**Kick-off: hand-launched electric glider for camera flying**

Our client, a consumer hobby brand, wants a ready-to-fly radio-controlled glider with a nose camera for live video. It is for pilots who have outgrown a trainer. We build it under contract, 12,000 a year. It sells in the middle of the market: cost matters in every choice, but it must not feel like a toy.

**Flying**
- Span 1600 mm, the class that buyers compare by. Flying mass at most 1300 g.
- Thrown by one adult, it must fly level at 9 m/s. It lands on its belly on grass.
- Electric drive of 200 W at 11.1 V, with at least 10 minutes of mixed flying.
- It must take a 4 g pull-up.
- Roll and pitch surfaces move at least 15 degrees each way, yaw at least 20.
- No part of the aircraft may enter the camera's view within 25 degrees of straight ahead.

**Fits**
- The client's battery: three cells, 1800 mAh, 105 x 34 x 23 mm, 150 g, with an XT60 plug.
- The owner must be able to shift the balance point by at least 4 mm without ballast.
- Taken apart, everything goes in a carton of 1250 x 550 x 300 mm inside.

**Use**
- Wings go on and off, and the battery is changed, without tools.
- Everything must still fit and latch at 40 C.
- Control is on 2.4 GHz. Video is on 5.8 GHz at no more than 25 mW. The motor must stop if the control signal is lost.

**Who makes it**
We are a model-aircraft factory with plastics, foam, wood and light metal shops, composite lay-up, printing and packing lines, and electronics assembly. Toolmakers, casting and plating houses, textile suppliers and the usual hobby-component trade are close by.

# The design

**What the throw and the pull-up ask**

I work with a flying mass of 1100 g, which is 10.8 N. The wing has about 0.28 m² with the part across the hull. Level flight at 9 m/s then needs a lift coefficient of 10.8 / (0.5 x 1.225 x 81 x 0.28) = 0.78, which a cambered section gives with some margin before the stall, near 1.1 at this size and speed.

A 4 g pull-up is 43 N of lift, 21.5 N a side. With lift spread as the chord, it acts 368 mm out, so the bending moment at the middle is 7.9 N m.

The battery holds 11.1 x 1.8 = 20 Wh. Using 80 percent of it in ten minutes allows 96 W on average, about half the rated power.

**A clear view puts the propeller behind**

A propeller in the nose turns right through the camera's view. Twin booms round a rear propeller would have to stand more than 102 mm out on each side, with two of every tail joint. I put the motor behind the wing, on a pylon, with one boom passing under the propeller. The blade tips clear the boom by about 10 mm.

The price is a high thrust line. The shaft rises 5 degrees aft, which lowers the line by 13 mm where it passes over the balance point. It still runs well above it, so opening the throttle pushes the nose down and the pilot trims it out.

The camera looks out of a 14 mm port under the nose. The nose above it enters the view at about 30 degrees up.

**One hollow hull that glue will not hold**

Pod, pylon and boom are one HDPE blow moulding with a 1.1 mm wall. Two injection-moulded halves would need metre-long tools and a glued seam all round. A foam hull dents on landing. Polyethylene bends and recovers, and at 12,000 a year a blow mould pays. The moulding is then drilled in a jig and routed.

Glue does not hold on polyethylene, so whatever fastens to the hull is screwed, snapped or clamped:
- Plywood rails and beech bearers take screws from outside.
- The two ASA wing seats meet in three bosses across the hull and are screwed to each other.
- The frames of the tail servos snap into windows in the boom.

The boom is soft. With E near 900 MPa and a second moment of about 14,000 mm⁴, 2 N at the tail bends its 450 mm by about 5 mm and tilts the tailplane by 0.9 degrees, more when warm. The pitch control that remains and the flutter speed must be worked out before release. If either falls short, the boom needs a thicker wall.

**Wings that plug in**

A one-piece wing of 1600 mm does not fit the carton, so there are two panels. An 8 x 6 mm carbon tube, 600 long, crosses the hull and carries the bending. Its section modulus is 34 mm³, so the stress is 7900 / 34 = 230 MPa, well within the 600 or more that pultruded carbon bears. A 5 mm tube 73 mm behind it takes the twist. A sprung nylon latch only stops the panel from sliding out, and a button under the wing releases it.

In each panel the joiner slides into an aluminium spar tube of 9.5 mm with a 0.6 mm wall. Beyond the joiner's end, 300 mm out, the spar carries 2.8 N m alone: 2800 / 35 = 80 MPa, against a yield of about 275.

The spar runs on to 537 mm, where 0.67 N m is left for the foam. Ending it at 450 mm would leave 1.3 N m. I estimate 0.19 MPa in the top skin just past the spar's end, against about 0.27 at which this foam crushes. That is the weakest place in the wing.

**Hollow foam panels**

The flying surfaces are steamed bead foam, because wood and film take too much handwork at this volume. A solid pair of panels would hold about 3.4 litres. Bays moulded from below, between 5 mm ribs and under a 4 mm top skin, bring this to an estimated 2.3 litres with the covers. At the same 45 g a litre that saves about 50 g. It costs one more moulding a side and a long glue joint, which I accept for a slower launch. The tail and ailerons stay solid at 35 g a litre.

**Moving four surfaces**

At 20 m/s the air presses with 245 Pa. For an aileron of 0.0139 m² and 35 mm chord, with a generous hinge coefficient of 0.5, the moment is 245 x 0.0139 x 0.035 x 0.5 = 0.06 N m. The rudder needs about the same. A 9 g servo stalls at 0.16 N m. Its 13 mm arm and the 21 mm horn turn that into 0.26 N m at the surface, of which I count on half.

The tail servos sit in the boom just ahead of the tail. In the pod they would need rods about 640 mm long, and a free 1.4 mm wire of that length buckles below 1 N, while a stalled servo pushes with 12.3 N. The elevator's rod spans 141 mm and buckles near 18 N. The two servos move the balance about 8 mm aft, which the battery in the nose makes up.

Play of 0.1 mm at hinge, horn and arm adds up to 0.3 / 21, or 0.8 degrees. I accept it so that these cheap parts need no fitting.

**The drive**

200 W at 11.1 V is 18 A. A bought 2212 outrunner of 1400 rpm/V gives 6.8 mN m per ampere. The 203 mm propeller of 102 mm pitch needs about 0.11 N m at 12,000 rpm, or 16 A plus the idle current. Its pitch speed is 0.102 x 200 = 20 m/s, and I estimate 8 N of static thrust.

The motor stands on a 3 mm plate of glass-filled nylon. Two of the cowl's tie screws clamp the plate between the ASA halves and draw its tapered ends into their cradles. A collet grips the plain 3.17 mm shaft.

**Battery, air and leads**

The battery lies on a plywood tray under a strap and slides 35 mm. That moves the balance by 150 x 35 / 1100 = 4.8 mm.

The 30 A controller lies behind it, in the air from two nose scoops. Its 5 V converter gives 3 A. Four servos at 0.6 A and the camera at 0.2 A need 2.6 A. The receiver sits about 200 mm behind the video transmitter.

Motor leads climb inside the pylon, and the tail leads run in the boom. Each aileron lead plugs into its seat by hand before the wing is pushed home, and its slack folds into the first bay.

**A hatch for the thumb**

The canopy is vacuum formed from PETG and glued on a moulded ABS frame, which gives the thin shell its tongue, lips and catch. The catch reaches 1.5 mm under the hatch's edge. Between 20 and 40 C the hull outgrows the frame by about 280 x 0.00006 x 20 = 0.3 mm, so over 1 mm of catch remains. Each opening strains the spring bar by about 2 percent, which is high for ABS: the bar must become longer or thinner before release.

**Building and servicing it**

Rails, tray, camera and controller go in through the hatch, then the receiver on its shelf. Seats, motor and cowl follow, then the tail servos and the tail, which two screws hold from below. Wings are built aside. The propeller goes on last. Camera, controller and receiver stick on tape and peel off. The motor comes out after four cowl screws and its three plugs.

**Against the brief**

- Span: met, 1600 mm.
- Carton: met, within 1250 x 550 x 300 mm. The fuselage is 1118 long, 494 wide and 270 high with the propeller upright. The panels, 783 long, lie beside it.
- Mass: 1100 g expected, to be confirmed by weighing.
- Level flight at 9 m/s, belly landing, 10 minutes: to be tested.
- 200 W at 11.1 V: met by rating, 18 A through a 30 A controller. The cooling of motor and controller is to be tested.
- 4 g: tubes met by calculation. The foam past the spar's end is to be load tested; if it crushes, the spar must run further out.
- Throws: met, 20 degrees in roll and pitch against 15, 25 in yaw against 20.
- View: met, about 30 degrees against 25 at the worst place, straight up.
- Battery: met. There is 140 mm of room for its 105 and the slide, the strap goes round 34 x 23, and the lead ends in an XT60.
- Balance shift: met, 4.8 mm against 4. I estimate the balance point itself at 28 to 33 percent of the mean chord, to be checked on the first aircraft. The battery's foremost place may prove too far forward. If less than 30 mm of usable slide is then left, the controller must move aft.
- No tools: met for wings and battery, by latch buttons, hand plugs, thumb catch and strap.
- 40 C: hatch catch met by calculation. Its life and the other fits are to be tested.
- Radio: met, control on 2.4 GHz and video on 5.8 GHz at 25 mW. Radio approval and the motor stop on lost signal are to be tested.
- Cost: not costed.

design.py (build123d, millimetres) builds the pieces and their assembly, and ends with product, the parts list, where each made piece names the folder of its shop programs. Its other words: bodies: what moves as one, the first standing still; joins: how the copies of a body hold; joints: a tree, each at 0 in the pose drawn; flexible: thin and springy; loops: pins that close a linkage; cables: drawn only; order: each copy with the way it comes from, and how far; show: about six seconds of the product at work; carries: the load of its use; yearly: how many are made in a year; spec: the ratings, loads, sizes and flows of such a product; drives: what moves each axis; balances: it walks, flies, swims or balances. Part 1 of 3:

FILE: design.py
"""A pusher glider for camera flying. x runs toward the port wing, y from the nose aft, z up from the belly."""
import functools
import math
from bisect import bisect
from itertools import accumulate

from build123d import *
from build123d.topology import SkipClean


SIDES = (1, -1)  # port, starboard

# ---- Fuselage shell
SHELL_WALL, STRETCH, EASE = 1.1, 0.78, 0.6  # the share of the wall left on steep flanks; the bevel round a hollow's floor
HULL = [  # y, half width, keel, widest line, crown, fullness above, fullness below
    (0, 1, 74, 75, 76, 2, 2), (3, 7, 70, 74.5, 81.5, 1.9, 1.9), (10, 13, 65, 74, 88, 1.7, 1.9), (25, 21.5, 54, 73, 99, 1.6, 2.1),
    (45, 28, 38, 71, 111, 1.8, 2.7), (70, 32.5, 29, 70, 124, 2.1, 3.3), (120, 36, 24.5, 69.5, 147, 2.55, 3.5),
    (190, 38.5, 21, 69, 167, 3.05, 3.3), (260, 39, 19.5, 71, 175, 3.15, 3.1), (320, 38, 20, 75, 172.5, 3.3, 3.1),
    (380, 34, 21, 75, 169, 3.7, 3.2), (440, 28.5, 22.5, 68, 171, 4.8, 3.3), (480, 24, 24, 60, 176, 6.5, 3.2),
    (505, 21.5, 24.5, 55, 166, 6, 3.1), (520, 20.5, 25, 52, 136, 4.5, 3.1), (532, 20, 25.5, 49, 100, 3, 3.1),
    (548, 19.5, 26, 46, 71, 2.6, 3.1), (578, 18.5, 26.5, 43, 57, 3, 3.1), (640, 17, 27, 43, 58.5, 3.2, 3.2),
    (750, 15, 27, 43, 60.5, 3.4, 3.4), (880, 13.5, 27, 43, 62, 3.6, 3.6), (950, 12.5, 28, 43, 62, 3.6, 3.6), (1030, 11, 31, 44, 62, 3.6, 3.6)]
CHINE = [(0, 0), (25, 1), (70, 1.6), (150, 2), (235, 2), (310, 0), (1030, 0)]  # y, and how far the crease along the widest line stands out
FLANK = [(236, -1, 68.5, 69.5), (268, 1, 63, 74), (304, 1.6, 58, 83), (351, 1.6, 57, 94), (440, 1.6, 59, 99), (480, 1.2, 60, 99), (505, -1.5, 60, 97)]  # the sunk wedge behind it: y, depth, foot, top
FLANK_SLOPE = 2.5  # the run of its bevels, for each of depth
TAIL_END, PANELS = 1008, (84, 150, 222, 278, 345, 405, 466, 560, 720, 840)  # where the boom is cut off; where the skin is divided
SILL = ((25, 99), (247, 120))  # the canopy's lower edge, front and rear, as y, z
HOOP_TOP = (305, 174)  # where its slanted rear edge crosses the spine
COWL_SEAM = ((452, 174), (520, 128))  # front and rear, as y, z
STUB_HEIGHT, COWL_WALL, COWL_PLAY = 12, 1.6, 0.3  # the pylon's spigot inside the cowl
CHIN_NOTCH = [(10, 64), (26, 61), (38, 55.5), (50, 46), (59, 34), (64, 20)]  # the hollow under the nose, as y, z
CHIN_TOP, CHIN_FOOT, CHIN_HALF = (38.5, 57), (43, 34), 20  # the camera housing in that hollow
PORT_Z, PORT_D = 44, 14  # the lens port
SCOOP_X, SCOOP_Z, SCOOP_MOUTH, SCOOP_TAIL, SCOOP_R, SCOOP_BORE = 30, 54, 62, 112, 7.5, 11.5  # the cooling inlets
KEEL_WHEEL = (243, 54, 54, 11)  # y, z, radius and half width of the belly bulge
SKID = (970, 45, 30, 5)  # the same for the bulge under the tail
PAD = (637, 698, 10, 62)  # the transmitter pad on the boom: from, to, half width, top
SIDE_SCREWS = [(120, 51, 32), (193, 51, 32), (266, 51, 32), (288, 100, 32), (429, 65, 25.5)]  # y, z, x of the dimple's floor
DIMPLE_D, WALL_PLAY = 6, 0.2  # what is screwed behind the blown wall stands off by its scatter, and the screws draw the wall in
THUMB = (309, 182, 14)  # the hollow in the spine from which a thumb lifts the canopy: y, z, radius

# ---- Wing
WING = [  # x, leading edge y, trailing edge y, their heights, thickness
    (8, 311, 509, 120.5, 114.5, 23), (230, 312, 508, 120.5, 115, 22.5), (280, 314.5, 508, 121, 115.5, 22), (450, 328, 508, 124, 119.5, 20),
    (650, 346, 508, 128, 124, 17), (700, 356, 508, 134, 129.5, 15), (740, 378, 508, 143.5, 139, 12.5), (770, 409, 508, 153.5, 150, 10),
    (790, 450, 507.5, 161.5, 158.5, 7), (800, 486, 504, 165, 163, 3.5)]
WING_STATIONS = (8, 70, 130, 190, 240, 290, 360, 440, 520, 590, 645, 685, 715, 740, 758, 772, 783, 791, 796, 800)
CAMBER, EDGE = 0.25, 3  # camber as a share of the thickness; thickness of the trailing edges
ROOT_X, ROOT_TOE = 33, 4.5  # the root face: x at the leading edge, and its angle in plan
SEAT_FLOOR, SEAT_DEPTH, SEAT_WALL, SEAT_FLARE, SEAT_PLAY = 2, 7.5, 2, 0.7, 0.3  # the socket for the root
ROOT_BEVEL, SEAT_ROUND = 0.6, 1  # the root's edge, and the socket's corner that it clears

# ---- Tail
TAILPLANE_Z, TAILPLANE_T, TAILPLANE_EDGE = 62, 11, 4.2  # an edge that the beads fill
TAILPLANE = [(0, 911, 1046, 11), (30, 912, 1046, 11), (120, 919, 1046, 11), (160, 926, 1046, 11), (195, 940, 1046, 10), (222, 963, 1046, 8), (238, 990, 1046, 6.5),
             (245, 1013, 1045, 5), (247, 1026, 1042, 3.5)]  # x, leading edge, trailing edge, thickness
FIN = [(30, 876, 1092, 14), (62, 894, 1091, 14), (98, 917, 1089, 13), (147, 952, 1093, 11.5), (204, 990, 1106, 9.5), (220, 1002, 1112, 8.5),
       (231, 1020, 1116, 7.5), (237, 1045, 1118, 6), (240, 1075, 1118, 4.5), (241, 1094, 1115, 3.5)]  # z, leading edge, trailing edge, thickness
SADDLE_FROM, SADDLE_Z = 910, TAILPLANE_Z - TAILPLANE_T / 2  # the boom's flat under the tailplane
TAIL_SERVO_Y, TAIL_SERVO_Z, TAIL_SERVO_X = {1: 906, -1: 876}, 40, 14  # the output shafts, and the flats under their frames
SERVO_FLAT = (26, 15, 10)  # ahead of the shaft, behind it, half height
SADDLE, SADDLE_Y, SADDLE_HOLE = (48, 82, 1.5, 4), 965, 3.2  # the plate under the tailplane: width, length, thickness, corner radius
TAIL_POSTS, POST_D, FOOT_WEB = (930, 1000), 6.4, (68, 88, 2)  # the tail foot: posts; web from, to, thickness
STIFFENER_Y, STIFFENER = 962, (380, 1, 4)  # length, thickness and height
BRIDGE, RUDDER_GAP = 9, (8, 18)  # the elevator's bridge behind its hinge; half width of its notch there and at the trailing edge
YOKE_D, YOKE_HALF, YOKE_LEG, YOKE_AT = 1.6, 17.5, 11, 5  # the wire that ties the elevator's halves

# ---- Hatch and canopy
HATCH = [(7, 39, 6), (19.5, 66, 60), (27.6, 106, 100), (31, 170, 200), (31.8, 256, 30), (23.5, 281, 20), (16, 291, 6)]  # half of the opening: x, y, corner radius
CANOPY_SHEET, CANOPY_WALL, CANOPY_GAP, CANOPY_LIFT = 1, 0.7, 0.3, 0.2  # the gaps behind it and under it
FRAME_T, FRAME_ENDS, TONGUE_Y = 2.4, (7, 283), 13.6  # the canopy's frame, along the sill
LIPS, LIP = ((100, 130), (175, 210)), (1.6, 4.5, 0.3)  # inside each sill, from and to; their thickness, depth and play
SPRING_BAR, CATCH = (29, 1, 6), (5, 1.5, 2)  # across the frame's rear: span, thickness, height; its barb: width, reach under the hatch's edge, stand-off

# ---- Bead foam, in grams a litre: each mould is charged to it
BEADS, CORED_BEADS = 35, 45  # the solid tail and ailerons; the cored wings and their covers, whose skins need the harder foam

# ---- Inside the wing
SPAR_Y, SPAR_Z, SPAR_D, SPAR_WALL, SPAR_X = 372, 126, 9.5, 0.6, (30, 537)
SLEEVE_Y, SLEEVE_Z, SLEEVE_D, SLEEVE_WALL, SLEEVE_X = 445, 121.5, 6, 0.4, (25, 165)
JOINER, REAR_JOINER = (8, 6, 600), (5, 3, 330)  # outside, bore, length
STOP_D, STOP_L = 8, 12
LEAD_Y, LEAD_Z, LEAD_ROOM = 418, 122.5, (394, 426, 6.4)  # the aileron lead; the opening in the root through which its slack folds into the first bay: from, to, height
CORE_X, CORE_NOSE, CORE_REAR = (42, 92, 715), 14, (470, 238, 453)  # the cored bays: their start, the same beyond the latch, their end; the solid nose; their rear edge inboard, its step, and ahead of the aileron
SERVO_BLOCK = (287, 349, 399)  # left solid round the servo: from, to, front
RIBS, RIB_T, TUBE_WEB, BAY_R = (168, *SERVO_BLOCK[:2], 453, 540, 625), 5, 3.75, 3  # the ribs between the bays; the foam on each side of spar and sleeve; the bays' corners
TOP_SKIN, COVER_T, COVER_LEDGE, GLUE_LINE = 4, 3.5, 5, 0.1  # over the bays; the cover under them is glued to the ribs, and to a ledge all round
LATCH_AT, LATCH_V, LATCH_T, LATCH_W, LATCH_BASE, BARB = 37, -4.4, 2.4, 8, (28, 52, 16), 1.3  # along the chord, underside, arm, base (from, to, width)
BUTTON = (12, 5.7)  # from the root face, and how far it hangs under the arm; the seat's lip guards it
SEAT_TIES, SEAT_BOSS = [(328, 122.5), (396, 124.5), (465, 120.5)], (8, 4.5, 2)  # where the seats' bosses meet across the hull, as y, z; their size, their wells, and the wells' floor
TIE_HOLES = (8.5, SEAT_BOSS[0], 8.5)  # in the shell: the middle one locates the seat, the outer ones are clearance holes
SOCKET_X, COLLAR = 30, (15, 1.2)  # the mouth of the aileron's socket; the inner end and the wall of its collar in the seat
PLY = 3
SPARE_HOLES = (148, 490)  # four holes for a horn in the starboard wing

# ---- Control surfaces and linkages
AILERON = ((251, 473, 119), (648, 473, 127.3))  # the ends of its hinge line
AILERON_DROOP, AILERON_HORN_X, WING_SERVO = 6, 333, (432, 119.8)  # the section's slope; the servo shaft's y and z
ELEVATOR_Y = 1017
RUDDER = ((1026, 63), (1084, 240))  # its hinge line, as y, z
RUDDER_HORN_Z, RUDDER_HORN_TURN = 44, 13
HINGE_GAP, BEVEL, END_GAP = 0.5, 28, 1  # on each side of a hinge line; the angle of a surface's nose; at an aileron's ends
HINGE_AT = {"aileron": (30, 200, 367), "elevator": (-170, -62, 62, 170), "rudder": (27, 144)}  # along each hinge line
LEAF_T, LEAF_W, LEAF_L, KNUCKLE_D, KNUCKLE_W, HINGE_PIN = 1, 10, 11, 2.8, 4, 1
SLIT_ROOM = 0.8  # beyond a leaf's end, for the glue and the stub of its gate
LINK_PLAY = 0.1  # in a hinge's tongue, a horn's hole and a servo arm's: together 0.8 degrees at the surface
END_PLAY = 0.3  # beside a hinge's knuckle
SQUEEZE = 0.25  # how far horn, backplate and fin are drawn into the foam that they clamp
PAD_T, HORN_BASE, HORN_T, HORN_L = 4.4, (14, 4.5, 17.5, 1.4), 1.6, 31  # foam under a horn; base: width, from, to, thickness
HORN_HOLES, HORN_SCREWS = (16.5, 21, 25.5, 30), [(x, y) for x in (-4.4, 4.4) for y in (7.2, 14.8)]
HORN_FRONT = (-2.2, 9.5)  # the blade's straight front edge, and how far from the hinge it starts
HORN_HOLE = HORN_HOLES[1]  # the one that the clevises take
BACKPLATE_T, BACKPLATE_SLEEVE = 1.2, 3.6  # its sleeves reach through the foam to the horn
SERVO_BODY, SERVO_BELOW, SERVO_ABOVE, SERVO_LUGS, SERVO_HOLES = (-6, 17, 12), 16, 6.5, (-10.7, 21.7, 2), (-8.5, 19.5)  # 9 g servo: 23 x 12, lug holes at 28
FLANGE, FRAME_BOSS = (37, 19, 1.2), (4.6, 1.7, 6.5)  # a tail servo's frame: its flange; its bosses by outside, pilot and length
FRAME_RAIL, FRAME_BARB = (20, 1.1, 3), (10, 0.5)  # its two springy rails: free span, thickness, depth; their barbs: width, reach behind the wall
SPLINE_D, ARM_Z, ARM_T, ARM_HOLES = 4.8, 14.25, 1.5, (8, 10.5, 13)  # its output of 20 splines
ROD_D, ROD_BEND, ROD_STEP, ROD_TAIL, ROD_THREAD, ROD_SHORT = 1.4, 1.4, 4.6, 5, (1.6, 12), 15  # Z-bend; M1.6; from the rod's tip to the clevis pin
CLEVIS_D, CLEVIS_SLOT, CLEVIS_L, CLEVIS_PIN = 5.1, (2.4, 12), 23, 1.5  # the slot by its width and depth
CLEVIS_EYE, CLEVIS_BEAD = 1.55, (1.7, 0.6)  # the pin is moulded on one arm, and its bead snaps through the eye in the other

# ---- Motor, cowl and propeller
MOTOR_AT, THRUST_ANGLE = (521, 164.5), 5  # y and z of the motor's base; its shaft rises aft
MOTOR_D, MOTOR_L, MOTOR_SHAFT, MOTOR_SHAFT_END, MOTOR_HOLES = 28, 27.5, 3.17, 39.5, (16, 19)  # 2212 outrunner: M3 holes paired at 16 and 19
MOTOR_SCREWS = [(k * d / 2 * math.cos(math.radians(a)), k * d / 2 * math.sin(math.radians(a))) for d, a in zip(MOTOR_HOLES, (45, 135)) for k in (1, -1)]
MOTOR_BEARING, BEARINGS_AT = (7.94, 3.57), (2, 19)  # R2-5ZZ
PLATE, PLATE_BORE, PLATE_HOLE, WIRE_WINDOW = (35, 13, 3), 8, 3.2, (8, 3.2, 10.2)  # motor plate: width, height of its ends, thickness; the wires' window: width, height, middle
WIRE_SLOT = 2.8  # the motor's plugs pass through the plate's bore, and their leads slide up this slot into the window
PLATE_EYES, PLATE_EYE, PLATE_WEDGE = (16.7, -24.5), (4.6, 1.8, 6), (11, 1.5)  # its eyes for the tie screws, up from the shaft; their outside, bore, length; where its ends begin to taper, and by what angle
COWL = [(440, 24, 100, 148, 171, 1.55, 3), (460, 22.5, 100, 150, 173.9, 1.7, 3), (480, 20.7, 100, 156, 178, 1.9, 3), (495, 21, 103, 161, 182, 2, 2.5),
        (506, 21.5, 108, 163, 184.5, 2, 2.2), (515, 21.5, 113, 164, 186, 2, 1.9), (521, 21, 121, 164.5, 186, 2, 1.9), (526, 20.5, 132, 165, 185.5, 2, 1.9),
        (531, 19.5, 143, 165.5, 185, 2, 2), (540, 17.5, 149, 166, 183, 2, 2)]  # rows as in HULL
COWL_END, COWL_MOUTH, COWL_VENT = 10.5, 31, (496, 22, 8)  # along the motor's axis; the vent's y, length and width
FRONT_TIE, TIE_SEAT, COWL_SCREW = (482, 173), 5, (477, 163, 14.5)  # a screw between the halves, and the x of such screws' heads; the screw through the pylon, with the x of its seat
COWL_POST, COWL_PEG = (5.5, 5), (502, 146, 16.6, 4.1)  # the pylon's holes for that screw's post, port and starboard; those for the pegs: y, z, x, diameter
HUB_AT, HUB_D, HUB_L, HUB_BORE = 44, 13, 8, 5.1  # the propeller's hub, from the motor's base; its bore fits the M5 adapter
PROP_PITCH, PROP_CLOCK = 102, 44
BLADE = [(4, 7.5, 4.6, 0), (12, 9, 3.8, 0), (22, 13.5, 3, 0.8), (34, 20.5, 2.6, 2.5), (48, 23, 2.3, 2.5), (65, 19.5, 1.9, 1.5), (82, 14, 1.5, 0.6), (95, 9, 1.2, 0), (101.5, 6, 1, 0)]  # radius, chord, thickness, sweep
COLLET = (28.5, 37.5, 59, 8, 6)  # from, end of the cone, tip, the cone's two diameters
NUT_D, NUT_L = 12, 17

# ---- Cabin
RAIL_T, RAIL_Y, TRAY_Z, RAIL_FOOT, RAIL_TABS = 6, (110, 276), 58, 44, ((140, 156), (222, 238))
TRAY = [(14, 58), (19, 74), (26.8, 110), (26.8, 258), (17, 282)]  # half of its outline
STRAP_Y, STRAP_W, STRAP_T = 108, 16, 1
BATTERY, BATTERY_Y = (34, 105, 23), 92  # 3S 1800 mAh; it slides 35 aft under its strap to set the balance
CAMERA_Y, CAMERA, CAMERA_PLATE = 58, (16, 14, 8), (18, 36.5, 8)  # back of the camera; its body; its plate: width, foot, tab
BEARER, SHELF = (10, 8), (42, -24, 156)  # section; the shelf's width and ends, from the front bearer

# ---- Speed controller and receiver
ESC_BOARD, ESC_Y = (32, 72, 1.6), 274  # its battery end lies aft
PHASE_X, FET_Y, FET = (-10, 0, 10), (54, 64.5), (5.2, 6.2, 1)  # the high and the low side; PowerPAK SO-8
THERMAL_PAD, HEAT_PLATE = (28, 18, 1, 0.5), (30, 22, 1, 2)  # width, length, thickness, corner radius
SHRINK_BELOW, SHRINK_ABOVE, SHRINK_WALL, SHRINK_GRIP = 4.2, 8.8, 0.3, 0.1  # from the board's underside, over its choke and its capacitor
WIRE_PAD, SUPPLY_PADS, PHASE_PAD_Y = (4.4, 6), (5, 4), 65  # under the board; the battery leads' by their x and y
THROTTLE_PADS = (10.5, 4, 2.4)  # the middle one's x and y, and their pitch; the sleeve's ends hold all leads down
SUPPLY_D, PHASE_D, CORE_D = 3.2, 2.4, 1.2  # silicone leads of 2 and 0.8 mm2; a core of a servo lead
XT60, XT60_PITCH, XT60_AT = (15.5, 16, 8.2), 7.2, (222, 100)  # its body; the y and z of its back, where it hangs on its leads in the open hatch
BULLET, BULLET_D, BULLET_L, BULLET_AT = 3.5, 4.6, (10, 6), (208, 84)  # the contact; the outside and the length of socket and plug; where they hang
RADIO_BOARD, RADIO_AT, RADIO_SCREWS = (26, 42, 1.2), -21, ((-8.5, 15.5), (8.5, 37))
CASE_WALL, CASE_PLAY, CASE_BELOW, CASE_ABOVE = 1.2, 0.3, 3.5, 3.2
HEADER_Y, HEADER_PITCH, HEADER_PIN, CHANNELS = 5.5, 2.54, 0.64, ("aileron", "elevator", "throttle", "rudder", "camera", "spare")
BIND_AT, LAMP_AT, ANTENNA_AT = (-10.6, HEADER_Y), (9.5, 12.5), (-2, 39.5)
ANTENNA = (1, 31)  # a quarter wave at 2.4 GHz
PLUG, SOCKET = (2.5, 7.8, 14), (4, 10, 18, 7.5)  # three-pole servo plug of 2.54 pitch; its socket, with the depth of its mouth


def blend(rows, s):
    """The row at s, on smooth curves through the given rows that never overshoot them."""
    k = min(max(bisect([r[0] for r in rows], s) - 1, 0), len(rows) - 2)
    rate = lambda j, i: (rows[j + 1][i] - rows[j][i]) / (rows[j + 1][0] - rows[j][0])

    def slope(j, i):
        p, q = rate(max(j - 1, 0), i), rate(min(j, len(rows) - 2), i)
        return 2 * p * q / (p + q) if p * q > 0 else 0

    h = rows[k + 1][0] - rows[k][0]
    t = (s - rows[k][0]) / h
    return (s, *((1 + 2 * t) * (1 - t) ** 2 * rows[k][i] + t * (1 - t) ** 2 * h * slope(k, i) + t * t * (3 - 2 * t) * rows[k + 1][i]
                 + t * t * (t - 1) * h * slope(k + 1, i) for i in range(1, len(rows[0]))))


def spline(points):
    return Edge.make_spline([Vector(p) for p in points], parameters=list(range(len(points))))


def arch(half, high, across, along, count=7):
    """Points of a quarter section from the widest line to the middle, closer together where it turns."""
    turns = [(k / 300) ** 2 * math.pi / 2 for k in range(301)]
    fine = [(half * max(math.cos(a), 0) ** (2 / across), high * math.sin(a) ** (2 / along)) for a in turns[:-1]] + [(0, high)]
    run = [0, *accumulate(math.dist(a, b) for a, b in zip(fine, fine[1:]))]
    way = [0, *(math.atan2(a[0] - b[0], abs(b[1] - a[1])) for a, b in zip(fine, fine[1:]))]
    share = [0.65 * r / run[-1] + 0.35 * w / way[-1] for r, w in zip(run, way)]
    spots = [(bisect(share, k / count) - 1, k / count) for k in range(1, count)]
    between = lambda i, f: tuple(a + (b - a) * f for a, b in zip(fine[i], fine[i + 1]))
    return [fine[0], *(between(i, (s - share[i]) / (share[i + 1] - share[i])) for i, s in spots), fine[-1]]


def ridge(rows, y, share):
    """What the chine adds to the hull's half width, at that share of the way from the widest line to crown or keel."""
    return blend(CHINE, y)[1] * (1 - share) ** 5 if rows is HULL else 0


def ring(rows, y):
    """A section of a body at y: points from the port side over the crown, and back under the keel."""
    _, half, keel, mid, crown, above, below = blend(rows, y)
    top, bottom = ([(x + ridge(rows, y, z / high), z) for x, z in arch(half, high, *fullness)] for high, *fullness in ((crown - mid, 2, above), (keel - mid, below, below)))
    points = top + [(-x, z) for x, z in top[-2::-1]] + [(-x, z) for x, z in bottom[1:]] + bottom[-2:0:-1]
    return [Vector(x, y, mid + z) for x, z in points]


def half_width(y, z):
    _, half, keel, mid, crown, above, below = blend(HULL, y)
    share, across, along = ((z - mid) / (crown - mid), 2, above) if z > mid else ((z - mid) / (keel - mid), below, below)
    return half * (1 - share ** along) ** (1 / across) + ridge(HULL, y, share)


def stations(rows, first, last):
    """Places for a loft's sections, closer together where the body changes."""
    found = [first]
    while found[-1] < last:
        a, b = blend(rows, found[-1]), blend(rows, found[-1] + 1)
        found.append(found[-1] + min(1 / math.hypot(1 / 38, max(abs(u - v) for u, v in zip(a[1:5], b[1:5])) / 7), 1.5 + (found[-1] - rows[0][0]) / 2,
                                     4 + min(abs(found[-1] - y) for y, _ in COWL_SEAM[1:]) / 4))
    return [first + (y - first) * (last - first) / (found[-1] - first) for y in found]


def body(rows, first, last, inset=0.0, steps=0):
    """The smooth solid through the rows, or the one that lies inset under its skin; a short one is lofted in even steps."""
    wires, places = [], [first + (last - first) * k / steps for k in range(steps + 1)] if steps else stations(rows, first, last)
    for y in places:
        points = ring(rows, y)
        if inset:
            ahead, behind, n = ring(rows, y - 0.5), ring(rows, y + 0.5), len(points)
            inward = [((points[(i + 1) % n] - p).normalized() + (p - points[i - 1]).normalized()).cross(behind[i] - ahead[i]).normalized() for i, p in enumerate(points)]
            points = [p + v * inset for p, v in zip(points, inward)]
            if y in (places[0], places[-1]):
                level = sum(p.Y for p in points) / n
                points = [Vector(p.X, level, p.Z) for p in points]
        half = len(points) // 2
        wires.append(Wire([spline(points[:half + 1]), spline(points[half:] + points[:1])]))
    return Solid.make_loft(wires)


@functools.cache
def hull(inset=0.0, first=0, last=1020):
    """The fuselage's skin, in panels."""
    skin = body(HULL, max(first, 0.5 * bool(inset)), last, inset)
    with SkipClean():
        faces = list(skin.faces())
        for y in PANELS:
            if first + 20 < y < last - 20:
                faces = [part for face in faces for part in (face.split(Plane.XZ.offset(-y), Keep.ALL) if (face.bounding_box(optimal=False).min.Y < y < face.bounding_box(optimal=False).max.Y) else [face])]
    return Solid(Shell(faces))


def slanted(line, shift=0.0):
    """The plane across the fuselage through two points of the side view; its z points up, its origin is the first point."""
    (y0, z0), (y1, z1) = line
    return Plane((0, y0, z0), x_dir=(1, 0, 0), z_dir=(0, z0 - z1, y1 - y0)).offset(shift)


def above(plane, high=300, size=700):
    return Solid.make_box(size, size, high, plane.shift_origin(plane.from_local_coords((-size / 2, -size / 2, 0))))


SILL_PLANE, HOOP_PLANE, SEAM_PLANE = slanted(SILL), slanted((SILL[1], HOOP_TOP)), slanted(COWL_SEAM)
ROOT_PLANE = Plane((ROOT_X, WING[0][1], WING[0][3]), x_dir=(-math.sin(math.radians(ROOT_TOE)), math.cos(math.radians(ROOT_TOE)), 0),
                   z_dir=(math.cos(math.radians(ROOT_TOE)), math.sin(math.radians(ROOT_TOE)), 0))  # x aft along the chord, y up, z outward


def cockpit(grow=0.0):
    """The room that the canopy takes."""
    return (above(SILL_PLANE.offset(-grow)) & above(HOOP_PLANE.offset(-grow))).solid()


def aerofoil(lead, trail, lead_z, trail_z, thick, camber, edge=EDGE, count=10):
    """Points of a section as (chordwise, upward), from the trailing edge over the top and back underneath."""
    edge = min(edge, 0.6 * thick)

    def point(a):
        u = 1 - math.cos(a)
        half = 5 * (thick - 0.3 * edge) * (0.2969 * u ** 0.5 - 0.126 * u - 0.3516 * u ** 2 + 0.2843 * u ** 3 - 0.1036 * u ** 4) + u * edge / 2
        mean = camber * thick * ((0.8 * u - u * u) / 0.16 if u < 0.4 else (0.2 + 0.8 * u - u * u) / 0.36)
        return lead + (trail - lead) * u, lead_z + (trail_z - lead_z) * u + mean + math.copysign(half, a)

    return [point(math.pi / 2 * k / count) for k in range(count, -count - 1, -1)]


def foil_wire(points):
    return Wire([spline(points), Edge.make_line(points[-1], points[0])])


@functools.cache
def wing_skin():
    return Solid.make_loft([foil_wire([(x, y, z) for y, z in aerofoil(*blend(WING, x)[1:], CAMBER)]) for x in WING_STATIONS])


@functools.cache
def tailplane_skin():
    half = (30, 80, 120, 150, 175, 197, 215, 229, 238, 244, 247)
    rows = [(x, *blend(TAILPLANE, abs(x))[1:]) for x in [-x for x in half[::-1]] + list(half)]
    return Solid.make_loft([foil_wire([(x, y, z) for y, z in aerofoil(a, b, TAILPLANE_Z, TAILPLANE_Z, t, 0, TAILPLANE_EDGE)]) for x, a, b, t in rows])


@functools.cache
def fin_skin():
    rows = [blend(FIN, z) for z in (30, 62, 98, 135, 170, 195, 212, 223, 230, 235, 238, 240, 241)]
    return Solid.make_loft([foil_wire([(x, y, z) for y, x in aerofoil(a, b, 0, 0, t, 0)]) for z, a, b, t in rows])


def root_outline(grow, z):
    """The wing's root section grown all round, in the root's own axes, carried along the span to z."""
    _, lead, trail, lead_z, trail_z, thick = WING[0]
    points = [Vector(y / math.cos(math.radians(ROOT_TOE)) - z * math.tan(math.radians(ROOT_TOE)), h, z) for y, h in aerofoil(0, trail - lead, 0, trail_z - lead_z, thick, CAMBER)]
    ways = [(points[min(k + 1, len(points) - 1)] - points[max(k - 1, 0)]).normalized() for k in range(len(points))]
    points = [p + Vector(t.Y, -t.X, 0) * grow for p, t in zip(points, ways)]
    tip = (points[0] + points[-1]) / 2 + Vector(0.8 * grow + 0.2, 0, 0)
    return Wire([spline(points), Edge.make_three_point_arc(points[-1], tip, points[0])])


def across(points, half):
    """A side-view outline (y, z), drawn out to both sides."""
    return Solid.extrude(Face(Wire.make_polygon([(-half, y, z) for y, z in points])), (2 * half, 0, 0))


def lens(y, z, radius, half, inset):
    """A wheel-shaped bulge in the middle plane."""
    with BuildPart() as bulge:
        with BuildSketch(Plane.XY.offset(z)):
            with Locations((0, y)):
                SlotOverall(2 * (radius - inset), 2 * (half - inset), rotation=90)
                Rectangle(4 * half, 2 * radius, align=(Align.CENTER, Align.MIN), mode=Mode.SUBTRACT)
        revolve(axis=Axis((0, y, z), (1, 0, 0)), revolution_arc=180)
    return bulge.part


def cone(start, end, r0, r1):
    start, end = Vector(start), Vector(end)
    plane, length = Plane(start, z_dir=end - start), (end - start).length
    return Solid.make_cylinder(r0, length, plane) if r0 == r1 else Solid.make_cone(r0, r1, length, plane)


def rim(at, way, radius):
    return Wire([Edge.make_circle(radius, Plane(at, z_dir=way), a, a + 120) for a in (10, 130, 250)])


def taper(start, end, r0, r1):
    """A cone of three sectors, for blisters and bosses on a curved skin."""
    way = Vector(end) - Vector(start)
    return Solid.make_loft([rim(start, way, r0), rim(end, way, r1)], ruled=True)


def hollow(outline, deep, flare, g):
    """A hollow with a bevel round its floor, grown by g; outline(grow, height) is its section."""
    mitre = EASE - g * math.tan(math.pi / 8)
    return Solid.make_loft([outline(-mitre, -g), outline(g, mitre), outline(g + flare, deep)], ruled=True)


def spanwise(y, z, x0, x1, r0, r1):
    return taper((x0, y, z), (x1, y, z), r0, r1)


def dimple(floor, way, radius, deep, flare, g):
    return hollow(lambda grow, height: rim(Vector(floor) + Vector(way) * height, way, radius + grow), deep, flare, g)


def block(x, y, z):
    """A box from two limits on each axis."""
    return Solid.make_box(abs(x[1] - x[0]), abs(y[1] - y[0]), abs(z[1] - z[0]), Plane((min(x), min(y), min(z))))


def flank(g):
    """What the sunk wedge takes out of the port side, grown by g."""
    def section(y):
        _, deep, foot, top = blend(FLANK, y)
        mitre, out = g * math.tan(math.atan(1 / FLANK_SLOPE) / 2), 4
        floor = [Vector(half_width(y, z) - deep - g, y, z) for z in (foot - mitre + (top - foot + 2 * mitre) * k / 4 for k in range(5))]
        corners = [floor[-1], floor[-1] + (out, 0, out * FLANK_SLOPE), floor[0] + (out, 0, -out * FLANK_SLOPE), floor[0]]
        return Wire([spline(floor), *(Edge.make_line(a, b) for a, b in zip(corners, corners[1:]))])

    first, last = FLANK[0][0], FLANK[-1][0]
    return Solid.make_loft([section(first + (last - first) * k / 14) for k in range(15)])


@functools.cache
def fuselage_form(g=0.0):
    """The blown form; with g, what lies that far under its skin. The flanks of its bumps are drawn out thinner."""
    thin = STRETCH * g
    recess = ROOT_PLANE.location * hollow(lambda grow, height: root_outline(SEAT_PLAY + SEAT_WALL + EASE + grow, height - SEAT_FLOOR), 20, 2.1, g)
    notch = spline([(-50, y, z) for y, z in CHIN_NOTCH])
    notch = spline([notch @ (k / 8) + Vector(0, -(notch % (k / 8)).Z, (notch % (k / 8)).Y) * g for k in range(9)])
    corners = [notch @ 1, Vector(-50, 0, 20), notch @ 0]
    notch = Solid.extrude(Face(Wire([notch, *(Edge.make_line(a, b) for a, b in zip(corners, corners[1:]))])), (100, 0, 0))
    plan = lambda y, z, flare: Wire.make_polygon([(s * (CHIN_HALF - thin + w), y + g + d, z) for s, w, d in ((1, 0, 0), (1, flare, 24), (-1, flare, 24), (-1, 0, 0))])
    chin = Solid.make_loft([plan(CHIN_FOOT[0], CHIN_FOOT[1] + g, 4), plan(CHIN_TOP[0], CHIN_TOP[1] + g, 1)], ruled=True)
    stub = body(HULL, 440, 532, COWL_WALL + COWL_PLAY + thin, 23) & above(SEAM_PLANE.offset(-g - 1), STUB_HEIGHT + 1)
    skin, (ahead, behind, high) = hull(g, last=1020 + 2 * g), SERVO_FLAT
    with BuildPart() as form, SkipClean():
        add(skin, clean=False)
        add([flank(g), flank(g).mirror(Plane.YZ), taper((-30, *THUMB[:2]), (30, *THUMB[:2]), THUMB[2] + g, THUMB[2] + g)], mode=Mode.SUBTRACT, clean=False)
        add([cockpit(g), above(SEAM_PLANE.offset(-g)) & block((-50, 50), (400, 560), (100, 250)), notch], mode=Mode.SUBTRACT, clean=False)
        add(across([(SADDLE_FROM - g, 80), (SADDLE_FROM - g, TAILPLANE_Z), (SADDLE_FROM + 12 - g / 2, SADDLE_Z - g), (1040, SADDLE_Z - g), (1040, 80)], 30), mode=Mode.SUBTRACT, clean=False)
        add([dimple((s * SCOOP_X, SCOOP_MOUTH, SCOOP_Z), (0, -1, 0), SCOOP_R - 0.4, 32, -1.1, g) for s in SIDES], mode=Mode.SUBTRACT, clean=False)
        pad = across([(PAD[0] - 6 + g, 52 - g), (PAD[0] + 2 + g / 2, PAD[3] - g), (PAD[1] - 2 - g / 2, PAD[3] - g), (PAD[1] + 6 - g, 52 - g)], PAD[2] - thin)
        add([stub.solid(), chin, lens(*KEEL_WHEEL, thin), lens(*SKID, thin), pad], clean=False)
        for s in SIDES:
            add(taper((s * SCOOP_X, SCOOP_MOUTH + g, SCOOP_Z), (s * (SCOOP_X + 1.5), SCOOP_TAIL, SCOOP_Z), SCOOP_R - g - 0.1, 2.4 - g), clean=False)
            add(block((0, s * (TAIL_SERVO_X - g)), (TAIL_SERVO_Y[s] - ahead + thin, TAIL_SERVO_Y[s] + behind - thin), (TAIL_SERVO_Z - high + thin, TAIL_SERVO_Z + high - thin)), clean=False)
        dimples = [dimple((s * x, y, z), (s, 0, 0), size / 2, 12, 0.8, g) for (y, z, x), size in [*((p, DIMPLE_D) for p in SIDE_SCREWS), (COWL_SCREW, 8)] for s in SIDES]
        add([recess, recess.mirror(Plane.YZ), *dimples], mode=Mode.SUBTRACT, clean=False)
    return form.part.solid()

ON_BASE = (Align.CENTER, Align.CENTER, Align.MIN)


def frame(origin, x, y):
    return Plane(origin, x_dir=x, z_dir=Vector(x).cross(Vector(y)))


def mirrored(plane, keep="xy"):
    """The port side's plane on the starboard side: two of its axes are mirrored, the third completes them."""
    o, x, y, z = (Vector(-v.X, v.Y, v.Z) for v in (plane.origin, plane.x_dir, plane.y_dir, plane.z_dir))
    return Plane(o, x_dir=-x if keep == "yz" else x, z_dir=-z if keep == "xy" else z)


def moved(plane, x=0.0, y=0.0, z=0.0):
    return Plane(plane.location * Pos(x, y, z))


def spot(plane, x=0.0, y=0.0, z=0.0):
    return plane.from_local_coords((x, y, z))


def prism(points, z0, z1, draft=0.0):
    """An outline in plan, from z0 to z1, narrowing by the draft on the way."""
    corners = [Vector(*p) for p in points]
    turn = Vector(0, 0, sum(a.cross(b).Z for a, b in zip(corners, corners[1:] + corners))).normalized()
    inward = [turn.cross(b - a).normalized() for a, b in zip(corners, corners[1:] + corners)]
    mitres = [(m + n) / (1 + m.dot(n)) for m, n in zip(inward[-1:] + inward, inward)]
    edge = lambda z: Wire.make_polygon([p + m * abs(z - z0) * math.tan(math.radians(draft)) + Vector(0, 0, z) for p, m in zip(corners, mitres)])
    return Solid.make_loft([edge(z0), edge(z1)], ruled=True) if draft else Solid.extrude(Face(edge(z0)), (0, 0, z1 - z0))


def pocket(x, y, z, draft=1.5):
    """A box from z[0] to z[1] that has its size at z[1] and opens toward z[0]."""
    wide = abs(z[1] - z[0]) * math.tan(math.radians(draft))
    rim = lambda g, h: Wire.make_polygon([(min(x) - g, min(y) - g, h), (max(x) + g, min(y) - g, h), (max(x) + g, max(y) + g, h), (min(x) - g, max(y) + g, h)])
    return Solid.make_loft([rim(wide, z[0]), rim(0, z[1])], ruled=True)


def both_sides(half):
    return list(half) + [(-p[0], *p[1:]) for p in reversed(half)]


def drilled(holes):
    return [cone(at, Vector(at) + Vector(way) * depth, d / 2, d / 2) for at, way, d, depth in holes]


# The hinge lines: x along the line, y aft, the horn on the side of -z.
along = (Vector(AILERON[1]) - Vector(AILERON[0])).normalized()
AILERON_L = math.dist(*AILERON)
HINGE = {"port aileron": frame(AILERON[0], along, (0, math.cos(math.radians(AILERON_DROOP)), -math.sin(math.radians(AILERON_DROOP)))),
         "elevator": Plane((0, ELEVATOR_Y, TAILPLANE_Z), x_dir=(1, 0, 0), z_dir=(0, 0, 1)),
         "rudder": Plane((0, *RUDDER[0]), x_dir=Vector(0, *RUDDER[1]) - Vector(0, *RUDDER[0]), z_dir=(-1, 0, 0))}
HINGE["starboard aileron"] = mirrored(HINGE["port aileron"], "yz")
SURFACES = ("port aileron", "starboard aileron", "elevator", "rudder")
HINGES = {name: [moved(HINGE[name], -x if "starboard" in name else x) for x in HINGE_AT[name.split()[-1]]] for name in SURFACES}
FORKS = {name: [frame(p.origin, p.x_dir, (0, 1, 0)) if "aileron" in name else p for p in HINGES[name]] for name in SURFACES}  # in the wing they lie level
ROD_Z = ARM_Z + ROD_STEP / 2  # a rod's line, above its servo's lugs
LUG_X = TAIL_SERVO_X + FLANGE[2]
HORN = {"port aileron": moved(HINGE["port aileron"], (AILERON_HORN_X - AILERON[0][0]) / along.X),
        "elevator": moved(HINGE["elevator"], -LUG_X - ROD_Z),
        "rudder": Plane(HINGE["rudder"].location * Pos((RUDDER_HORN_Z - RUDDER[0][1]) / HINGE["rudder"].x_dir.Z, 0, 0) * Rot(0, 0, -RUDDER_HORN_TURN))}
HORN["starboard aileron"] = mirrored(HORN["port aileron"], "yz")

# The servos: z along the output shaft from the lugs' underside, x forward along the case.
shaft = Vector(AILERON_HORN_X, *WING_SERVO)
shaft -= along * ((shaft - HORN["port aileron"].origin).dot(along) + ROD_Z)
SERVO = {"port aileron": Plane(shaft, x_dir=(0, -1, 0), z_dir=along),
         "elevator": Plane((-LUG_X, TAIL_SERVO_Y[-1], TAIL_SERVO_Z), x_dir=(0, -1, 0), z_dir=(-1, 0, 0)),
         "rudder": Plane((LUG_X, TAIL_SERVO_Y[1], TAIL_SERVO_Z), x_dir=(0, -1, 0), z_dir=(1, 0, 0))}
SERVO["starboard aileron"] = mirrored(SERVO["port aileron"], "xz")
ARM = {name: Plane(p.origin, x_dir=p.y_dir * math.copysign(1, p.y_dir.Z * (-1 if "aileron" in name else 1)), z_dir=p.z_dir) for name, p in SERVO.items()}
PIN = {name: spot(HORN[name], z=-HORN_HOLE) for name in SURFACES}
ROD, CLEVIS, ROD_L, ROD_SPLAY = {}, {}, {}, {}
for name in SURFACES:  # a rod's origin is its eye in the servo arm, y runs outward along the Z-bend, square to the arm; its long leg is splayed toward the horn
    eye, out = spot(ARM[name], ARM_HOLES[-1], 0, ARM_Z), ARM[name].z_dir
    reach = PIN[name] - eye - out * (ROD_STEP / 2)
    way, pin_way = reach.normalized(), HORN[name].x_dir
    ROD[name], ROD_L[name] = frame(eye, way - out * way.dot(out), out), round(reach.length - ROD_SHORT, 1)
    ROD_SPLAY[name] = round(math.degrees(math.asin(-way.dot(out))), 2)
    CLEVIS[name] = frame(PIN[name], pin_way - way * pin_way.dot(way), way)

THRUST = Plane((0, *MOTOR_AT), x_dir=(-1, 0, 0), z_dir=(0, math.cos(math.radians(THRUST_ANGLE)), math.sin(math.radians(THRUST_ANGLE))))  # y up, z aft
COWL_TIES = [(*FRONT_TIE, 0), *((p.Y, p.Z, PLATE_EYE[2] / 2) for p in (spot(THRUST, 0, up, -PLATE[2] / 2) for up in PLATE_EYES))]  # y, z, and the x where their bosses end
SHELF_PLANE = slanted([s[:2] for s in SIDE_SCREWS[3:]])
BEARER_AT = (0, math.dist(*[s[:2] for s in SIDE_SCREWS[3:]]))
RAIL_X = SIDE_SCREWS[0][2] - SHELL_WALL - WALL_PLAY - RAIL_T


def root_x(y, out=0.0):
    """Where a line along the span meets the plane that lies 'out' from the port root face."""
    toe = math.radians(ROOT_TOE)
    return ROOT_X + out / math.cos(toe) - (y - ROOT_PLANE.origin.Y) * math.tan(toe)


# ---- Fuselage
def hatch_outline():
    corners = both_sides(HATCH)
    with BuildSketch() as opening:
        Polygon(*[c[:2] for c in corners], align=None)
        for x, y, radius in corners:
            fillet(opening.vertices().sort_by_distance((x, y, 0))[0], radius)
    return opening.sketch.face()


FRAME_OPENING = (SERVO_BODY[1] - SERVO_BODY[0] + 0.2, SERVO_BODY[2] + 0.2)
WINDOW_CUTTER, WINDOW_RUN, WINDOW_OUT = (16, FRAME_OPENING[1] + 2 * FRAME_RAIL[1] + 0.2), 18.3, 2.4  # a disc cuts the servo frames' windows: its size, its run, and how far its axis stays outside


def window_middle(s):
    return Vector(s * (TAIL_SERVO_X + WINDOW_OUT), TAIL_SERVO_Y[s] - sum(SERVO_BODY[:2]) / 2, TAIL_SERVO_Z)


WIRE_HOLE, AIR_OUTLET = spot(SEAM_PLANE, 0, 46, STUB_HEIGHT), 10  # in the pylon's top, and in the keel under it


def shell_holes():
    """Every drilled hole of the shell: its mouth, direction, diameter and depth."""
    holes = [((0, CHIN_TOP[0], PORT_Z), (0, 1, 0), PORT_D, 14), (WIRE_HOLE, -SEAM_PLANE.z_dir, 14, 3), ((0, WIRE_HOLE.Y, blend(HULL, WIRE_HOLE.Y)[2]), (0, 0, 1), AIR_OUTLET, 3)]
    for y in TAIL_POSTS:
        holes += [((0, y, SADDLE_Z), (0, 0, -1), SADDLE_HOLE, 3), ((0, y, blend(HULL, y)[2]), (0, 0, 1), 6.5, 4)]
    latch = spot(ROOT_PLANE, LATCH_AT, LATCH_V + LATCH_T, -SEAT_FLOOR)
    in_seat = [(SPAR_Y, SPAR_Z, 9), (SLEEVE_Y, SLEEVE_Z, 6), (LEAD_Y, LEAD_Z, 14), (latch.Y, latch.Z, 12), *((y, z, d) for (y, z), d in zip(SEAT_TIES, TIE_HOLES))]
    for s, post in zip(SIDES, COWL_POST):
        holes.append(((s * SCOOP_X, SCOOP_MOUTH, SCOOP_Z), (0, 1, 0), SCOOP_BORE, 2))
        holes += [((s * x, y, z), (-s, 0, 0), d, 2.5) for y, z, x, d in (*((*p, 2.4) for p in SIDE_SCREWS), (*COWL_SCREW, post), COWL_PEG)]
        holes += [((s * root_x(y, -SEAT_FLOOR), y, z), (-s, 0, 0), d, 2.5) for y, z, d in in_seat]
    return holes


def make_fuselage():
    outside, inside, opening = fuselage_form(), fuselage_form(SHELL_WALL), hatch_outline()
    hatch = Solid.extrude(opening, (0, 0, 200)) & above(SILL_PLANE.offset(-3))
    with BuildPart() as shell, SkipClean():
        add(outside, clean=False)
        add([inside, block((-30, 30), (TAIL_END, 1040), (0, 80))], mode=Mode.SUBTRACT, clean=False)
        add(hatch, mode=Mode.SUBTRACT, clean=False)
        with BuildSketch(*[Plane(window_middle(s), x_dir=(0, 1, 0), z_dir=(0, 0, 1)) for s in SIDES]):
            SlotCenterToCenter(WINDOW_RUN, WINDOW_CUTTER[0])
        extrude(amount=WINDOW_CUTTER[1] / 2, both=True, mode=Mode.SUBTRACT, clean=False)
        add(drilled([(Vector(at) - Vector(way) * 0.7, way, d, depth + 0.7) for at, way, d, depth in shell_holes()]), mode=Mode.SUBTRACT, clean=False)
    return shell.part


def canopy_form(inset, last=330):
    """The hull above the sill, in the sill's own axes."""
    skin = hull(inset, 10, last).moved(SILL_PLANE.location.inverse())
    with SkipClean():
        return (skin & above(Plane.XY)).solid()


CANOPY_END = Plane(SILL_PLANE.location.inverse() * HOOP_PLANE.offset(CANOPY_GAP).location)


def make_canopy():
    outside, inside = canopy_form(0), canopy_form(CANOPY_WALL)
    with BuildPart() as canopy, SkipClean():
        add(outside, clean=False)
        add(inside, mode=Mode.SUBTRACT, clean=False)
        add(above(CANOPY_END) & above(Plane.XY.offset(CANOPY_LIFT)), mode=Mode.INTERSECT, clean=False)
    return canopy.part


LEDGE = SHELL_WALL + 0.25  # room for the sill above the tongue
SHUT_OFF = 5  # the lean of faces on which a mould's halves shut
HOOP_SLOPE = -HOOP_PLANE.z_dir.Y / HOOP_PLANE.z_dir.Z
CATCH_AT = SILL_PLANE.to_local_coords((0, HATCH[-1][1], SILL[1][1] + (HATCH[-1][1] - SILL[1][0]) * HOOP_SLOPE - SHELL_WALL / HOOP_PLANE.z_dir.Z))  # under the hatch's rear edge
BAR_Y, BARB_TIP = CATCH_AT.Y - CATCH[2], (CATCH_AT.Y + CATCH[1], CATCH_AT.Z - CATCH[1])


def sill_x(y):
    """The hatch's edge, at y along the sill."""
    y = spot(SILL_PLANE, y=y).Y
    (x0, y0, _), (x1, y1, _) = next(pair for pair in zip(HATCH, HATCH[1:]) if pair[1][1] > y)
    return x0 + (x1 - x0) * (y - y0) / (y1 - y0)


def frame_windows():
    """The frame's three lights, and the opening through which the mould forms the tongue."""
    lights = [prism(both_sides(half), 4, -8, 1.5) for half in ([(9, 28), (20, 58), (25.5, 104)], [(26, 112), (28.5, 170), (28.5, 212)])]
    half = SPRING_BAR[0] / 2
    lights.append(prism(both_sides([(29, 222), (24, 248), (half, 261), (half, BARB_TIP[0] + 1.2)]), 44, -2, 1))
    return lights, pocket((-4.2, 4.2), (TONGUE_Y - 4.2, TONGUE_Y + 0.6), (4, -LEDGE), SHUT_OFF)

def make_canopy_frame():
    """A tongue holds its front and lips its sides. The barb on its spring bar is ramped both ways: a thumb lifts it out with about 10 N."""
    skin, (lights, slot) = canopy_form(CANOPY_WALL + 0.15), frame_windows()
    (thick, deep, play), (span, bar, high), (y, z) = LIP, SPRING_BAR, BARB_TIP
    with BuildPart() as base:
        add(skin)
        add(pocket((-50, 50), FRAME_ENDS, (-1, 50), 1) & above(CANOPY_END), mode=Mode.INTERSECT)
        add(above(Plane.XY.offset(FRAME_T)) & above(CANOPY_END.offset(FRAME_T)), mode=Mode.SUBTRACT)
        add(across([(TONGUE_Y + 2.4, 1), (TONGUE_Y + 0.6, 1), (TONGUE_Y + 0.6, -LEDGE), (TONGUE_Y - 1, -LEDGE), (TONGUE_Y - 3.6, -LEDGE - 0.5), (TONGUE_Y - 3.6, -LEDGE - 1.3), (TONGUE_Y + 2.4, -LEDGE - 1.3)], 4))
        add([*lights, slot], mode=Mode.SUBTRACT)
        add([prism([(s * (sill_x(at) - play - inward), at) for at, inward in ((start, 0), (end, 0), (end, thick), (start, thick))], 0, -deep, 3) for start, end in LIPS for s in SIDES])
        foot = z - high / 2
        add(across([(BAR_Y - 0.05, foot), (BAR_Y, z + 1), (BAR_Y - 0.05, foot + high), (BAR_Y - bar + 0.05, foot + high), (BAR_Y - bar, z), (BAR_Y - bar + 0.05, foot)], span / 2 + 2))
        add(across([(BAR_Y - bar / 2, foot), (CATCH_AT.Y, foot), (y, z), (y - high / 2, foot + high), (BAR_Y - bar / 2, foot + high)], CATCH[0] / 2))
    return base.part


# ---- Motor cowl and drive
@functools.cache
def cowl_form(inset):
    ends = (COWL_END - inset, COWL_END - inset - 0.5)  # the rear face has draft to both sides
    keep = Solid.extrude(Face(Wire.make_polygon([(0, -90, ends[0]), (-30, -90, ends[1]), (-30, -90, -120), (30, -90, -120), (30, -90, ends[1])])), (0, 130, 0))
    return (body(COWL, COWL[0][0] + 1 + inset, COWL[-1][0] - 1, inset, 24) & THRUST.location * keep).solid()


def cowl_cuts(s):
    """What the inside of the mould forms in a half, and what its outside forms."""
    along_x = lambda y, z, x0, x1, r0, r1: spanwise(y, z, s * x0, s * x1, r0, r1)
    y, z, x = COWL_SCREW
    with BuildPart() as vent:
        with BuildSketch(Plane.XY.offset(172)):
            with Locations((0, COWL_VENT[0])):
                SlotOverall(*COWL_VENT[1:], rotation=90)
        extrude(amount=20)
    inner = [vent.part.solid(), taper(spot(THRUST, z=COWL_END - 4), spot(THRUST, z=30), COWL_MOUTH / 2, COWL_MOUTH / 2), along_x(*COWL_PEG[:2], COWL_PEG[2] - 4, COWL_PEG[2] + 2, 0.9, 0.8)]
    if s > 0:
        inner += [along_x(y, z, -x - 1, 9 - x, 0.91, 0.82), *(along_x(y, z, end - 2, 9, 0.7, 0.6) for y, z, end in COWL_TIES)]
        return inner, [along_x(y, z, 10.5 - x, 26, 1.15, 1.45)]
    outer = [along_x(y, z, x + COWL_WALL, 26, 2.25, 2.4), along_x(y, z, x - 1, x + 2, 1.2, 1.2)]
    outer += [cut for y, z, end in COWL_TIES for cut in (along_x(y, z, TIE_SEAT, 26, 1.75, 2), along_x(y, z, end - 1, TIE_SEAT + 0.5, 0.9, 0.97))]
    return [*inner, along_x(*FRONT_TIE, -0.1, 1.2, 1.6, 1.5)], outer


def plate_wedge(reach):
    """The motor plate's thickness, which tapers toward both ends."""
    (start, angle), thick = PLATE_WEDGE, PLATE[2]
    less = (reach - start) * math.tan(math.radians(angle))
    section = both_sides([(start, 0), (reach, -less), (reach, less - thick), (start, -thick)])
    return Solid.extrude(Face(Wire.make_polygon([(x, -40, z) for x, z in section])), (0, 80, 0))


def make_cowl(s):
    """One half. The port one has a post right through the pylon; the starboard one takes the heads of all four screws."""
    outside, inside, (inner, outer) = cowl_form(0), cowl_form(COWL_WALL), cowl_cuts(s)
    side = Plane(THRUST.origin, x_dir=THRUST.z_dir, z_dir=(s, 0, 0)).location
    with BuildPart() as cradle:  # the motor plate's end wedges in it
        add(side * pocket((-PLATE[2] - COWL_WALL + 0.2, COWL_WALL - 0.2), (-9, 9), (25, PLATE_WEDGE[0] + 0.2), 0.7))
        add(THRUST.location * plate_wedge(PLATE[0] / 2 + 0.3), mode=Mode.SUBTRACT)
        add(cone(spot(THRUST, z=-0.5), spot(THRUST, z=4), MOTOR_D / 2 + 0.5, MOTOR_D / 2 + 0.5), mode=Mode.SUBTRACT)
    (y, z, x), r, peg = COWL_SCREW, 2 if s > 0 else 2.6, COWL_PEG[3] / 2
    bosses = [spanwise(y, z, s * x, s * 25, 3.3, 3.5), spanwise(*COWL_PEG[:2], s * (COWL_PEG[2] - 3), s * 25, peg - 0.1, peg + 0.05),
              *(spanwise(y, z, s * (end or -1), s * 25, r, r + 0.3) for y, z, end in COWL_TIES)]
    seam = Plane(SEAM_PLANE.offset(0.1).location * Rot(0, -0.7 * s, 0))
    with BuildPart() as half, SkipClean():
        add(outside, clean=False)
        add(inside.cut(cradle.part, *bosses), mode=Mode.SUBTRACT, clean=False)
        add(above(seam) & block((0, s * 40), (400, 560), (100, 200)), mode=Mode.INTERSECT, clean=False)
        if s > 0:  # the post, and the spigot that lines the halves up
            add([spanwise(y, z, x + 1, 0.2 - x, *(hole / 2 - 0.03 for hole in COWL_POST)), spanwise(*FRONT_TIE, 0.1, -1, 1.55, 1.46)], clean=False)
        add(inner + outer, mode=Mode.SUBTRACT, clean=False)
    return half.part


def make_port_cowl():
    return make_cowl(1)


def make_starboard_cowl():
    return make_cowl(-1)


def make_motor_plate():
    """Two of the cowl's tie screws clamp its eyes between the halves, and draw its ends into their cradles."""
    (wide, high, thick), (top, foot), (eye, bore, long) = PLATE, PLATE_EYES, PLATE_EYE
    with BuildPart() as plate:
        with BuildSketch():
            neck = eye / 2 + 0.6  # room for the cowl's bosses
            Polygon(*both_sides([(long / 2, foot), (long / 2, foot + neck), (8, -14), (wide / 2, -high / 2), (wide / 2, high / 2), (9, top - neck), (long / 2, top - neck), (long / 2, top)]), align=None)
            fillet([corner for corner in vertices() if abs(corner.X) > long], 3)
            with Locations((0, WIRE_WINDOW[2])):
                SlotOverall(*WIRE_WINDOW[:2], mode=Mode.SUBTRACT)
            Circle(PLATE_BORE / 2, mode=Mode.SUBTRACT)
            Rectangle(WIRE_SLOT, WIRE_WINDOW[2], align=(Align.CENTER, Align.MIN), mode=Mode.SUBTRACT)
            with Locations(*MOTOR_SCREWS):
                Circle(PLATE_HOLE / 2, mode=Mode.SUBTRACT)
        extrude(amount=-thick)
        add(plate_wedge(wide), mode=Mode.INTERSECT)
        with Locations(*[(0, y, -thick / 2) for y in PLATE_EYES]):
            Cylinder(eye / 2, long, rotation=(0, 90, 0))
            Cylinder(bore / 2, wide, rotation=(0, 90, 0), mode=Mode.SUBTRACT)
    return plate.part


def make_motor_stator():
    """Base, bearing tube and the wound stack of twelve teeth, 22 x 12."""
    with BuildPart() as stator:
        Cylinder(MOTOR_D / 2, 5, align=ON_BASE)
        chamfer(stator.edges().group_by(Axis.Z)[0], 1)
        Cylinder(5, BEARINGS_AT[1] + MOTOR_BEARING[1], align=ON_BASE)
        with BuildSketch(Plane.XY.offset(9)):
            Circle(5.8)
            with PolarLocations(8, 12):
                Rectangle(5, 1.6)
            with PolarLocations(10.5, 12):
                Rectangle(0.8, 4)
        extrude(amount=12)
        with BuildSketch(Plane.XY.offset(7.5)):
            with PolarLocations(8.2, 12):
                RectangleRounded(3.2, 3.1, 0.8)
        extrude(amount=15)
        Cylinder(3, 30, align=ON_BASE, mode=Mode.SUBTRACT)
        Cylinder(MOTOR_BEARING[0] / 2, BEARINGS_AT[0] + MOTOR_BEARING[1], align=ON_BASE, mode=Mode.SUBTRACT)
        with Locations((0, 0, BEARINGS_AT[1])):
            Cylinder(MOTOR_BEARING[0] / 2, 5, align=ON_BASE, mode=Mode.SUBTRACT)
        with Locations(*MOTOR_SCREWS):
            Cylinder(1.5, 5, align=ON_BASE, mode=Mode.SUBTRACT)
    return stator.part


def make_motor_rotor():
    """The bell with its fourteen magnets, and the shaft with its circlip."""
    with BuildPart() as rotor:
        with BuildSketch(Plane.XZ):
            r, shaft, top = MOTOR_D / 2, MOTOR_SHAFT / 2, BEARINGS_AT[1] + MOTOR_BEARING[1]
            Polygon((0, 0.2), (shaft, 0.2), (shaft, top), (2.2, top), (2.2, top + 1), (3.5, top + 2), (r - 3.5, top + 2), (r - 1.2, top), (r - 1.2, 5.6), (r, 5.6), (r, MOTOR_L - 3.5),
                    (r - 3, MOTOR_L - 1), (4, MOTOR_L - 1), (4, MOTOR_L), (shaft, MOTOR_L), (shaft, MOTOR_SHAFT_END - 0.3), (shaft - 0.3, MOTOR_SHAFT_END), (0, MOTOR_SHAFT_END), align=None)
        revolve(axis=Axis.Z)
        with Locations((0, 0, 9)), PolarLocations(12.2, 14):
            Box(1.6, 4, 12, align=ON_BASE)
        with Locations((0, 0, top + 1.5)), PolarLocations(7.5, 5):
            Cylinder(2.4, 5, align=ON_BASE, mode=Mode.SUBTRACT)
        with Locations((0, 0, BEARINGS_AT[0] - 0.6)):
            Cylinder(2.4, 0.6, align=ON_BASE)
    return rotor.part


def tube(outside, bore, length):
    with BuildPart() as part:
        with BuildSketch():
            Circle(outside / 2)
            if bore:
                Circle(bore / 2, mode=Mode.SUBTRACT)
        extrude(amount=length)
    return part.part


def make_bearing_outer():
    return tube(MOTOR_BEARING[0], 5.1, MOTOR_BEARING[1])


def make_bearing_inner():
    return tube(5, MOTOR_SHAFT, MOTOR_BEARING[1])


COLLET_BORE, COLLET_SLIT, COLLET_THREAD = (3.15, 12), (0.6, 10), (5, 9)  # the jaws as drawn shut; M5, left-handed, so that the propeller's drag tightens the nut
DRIVER = (31, 10.5, 14, 2.5, 5.2)  # the drive washer: from, hub, flange, flange thickness, bore
DRIVER_CONE_END = COLLET[0] + (COLLET[3] - DRIVER[4]) / (COLLET[3] - COLLET[4]) * (COLLET[1] - COLLET[0])
NUT_BORE, NUT_CROSS = (4.2, 9.5, 7.5), (2, 12.8)  # tap drill, its depth, the thread's; the tommy hole
NUT_SPOT = (3, 2.8)  # the spot faces on which that hole is drilled: their size, and their floors from the axis
POINT = 1 / math.tan(math.radians(59))  # a drill's point, by its radius


def cone_d(z):
    return COLLET[3] + (COLLET[4] - COLLET[3]) * (z - COLLET[0]) / (COLLET[1] - COLLET[0])


def make_collet():
    start, step, tip, big, small = COLLET
    r, bore = COLLET_THREAD[0] / 2, COLLET_BORE[0] / 2
    with BuildPart() as collet:
        with BuildSketch(Plane.XZ):
            Polygon((bore, start), (big / 2, start), (small / 2, step), (r, step + 1.5), (r, tip - 0.5), (r - 0.5, tip), (0, tip), (0, start + COLLET_BORE[1] + bore * POINT), (bore, start + COLLET_BORE[1]), align=None)
        revolve(axis=Axis.Z)
        with Locations((0, 0, start)):
            Box(12, *COLLET_SLIT, align=ON_BASE, mode=Mode.SUBTRACT)
    return collet.part


def make_drive_washer():
    start, hub, flange, thick, bore = DRIVER
    with BuildPart() as washer:
        with BuildSketch(Plane.XZ):
            Polygon((cone_d(start) / 2, start), (hub / 2 - 0.5, start), (hub / 2, start + 0.5), (hub / 2, HUB_AT - thick - 2), (flange / 2, HUB_AT - thick), (flange / 2, HUB_AT), (bore / 2, HUB_AT), (bore / 2, DRIVER_CONE_END), align=None)
        revolve(axis=Axis.Z)
    return washer.part


NUT_ARC = ((NUT_D / 2, 3), (1, NUT_L), 22.1)  # its flank: from, to, radius


def make_spinner_nut():
    r = COLLET_THREAD[0] / 2
    with BuildPart() as nut:
        with BuildSketch(Plane.XZ):
            with BuildLine():
                Polyline(NUT_ARC[1], (0, NUT_L), (0, NUT_BORE[1] + NUT_BORE[0] / 2 * POINT), (NUT_BORE[0] / 2, NUT_BORE[1]), (NUT_BORE[0] / 2, NUT_BORE[2]), (r, NUT_BORE[2]), (r, 0), (NUT_D / 2, 0), NUT_ARC[0])
                RadiusArc(NUT_ARC[0], NUT_ARC[1], -NUT_ARC[2])
            make_face()
        revolve(axis=Axis.Z)
        with Locations((0, 0, NUT_CROSS[1])):
            Cylinder(NUT_CROSS[0] / 2, NUT_D, rotation=(0, 90, 0), mode=Mode.SUBTRACT)
        with Locations(*[Plane((s * NUT_SPOT[1], 0, NUT_CROSS[1]), z_dir=(s, 0, 0)) for s in SIDES]):
            Cylinder(NUT_SPOT[0] / 2, NUT_D, align=ON_BASE, mode=Mode.SUBTRACT)
    return nut.part


BLADE_STATIONS = (4, 8, 13, 20, 28, 37, 48, 60, 72, 84, 94, 101.5)


def blade_points(r, points):
    """Points of a section (chordwise, toward the suction side) set to the pitch at that radius."""
    angle = min(math.atan2(PROP_PITCH, 2 * math.pi * abs(r)), math.radians(16 + 0.6 * abs(r)))
    return [(-u * math.cos(angle) - v * math.sin(angle), r, u * math.sin(angle) - v * math.cos(angle)) for u, v in points]


def make_propeller():
    rows = [blend(BLADE, r) for r in BLADE_STATIONS]
    blade = Solid.make_loft([foil_wire(blade_points(r, aerofoil(-c / 2 - sweep, c / 2 - sweep, 0, 0, t, 0.2, 0.7, 7))) for r, c, t, sweep in rows])
    with BuildPart() as propeller, SkipClean():
        with BuildSketch():
            Circle(HUB_D / 2)
        extrude(amount=HUB_L / 2, both=True, taper=1, clean=False)
        add([blade, blade.rotate(Axis.Z, 180)], clean=False)
        Cylinder(HUB_BORE / 2, HUB_L, mode=Mode.SUBTRACT)
    return propeller.part
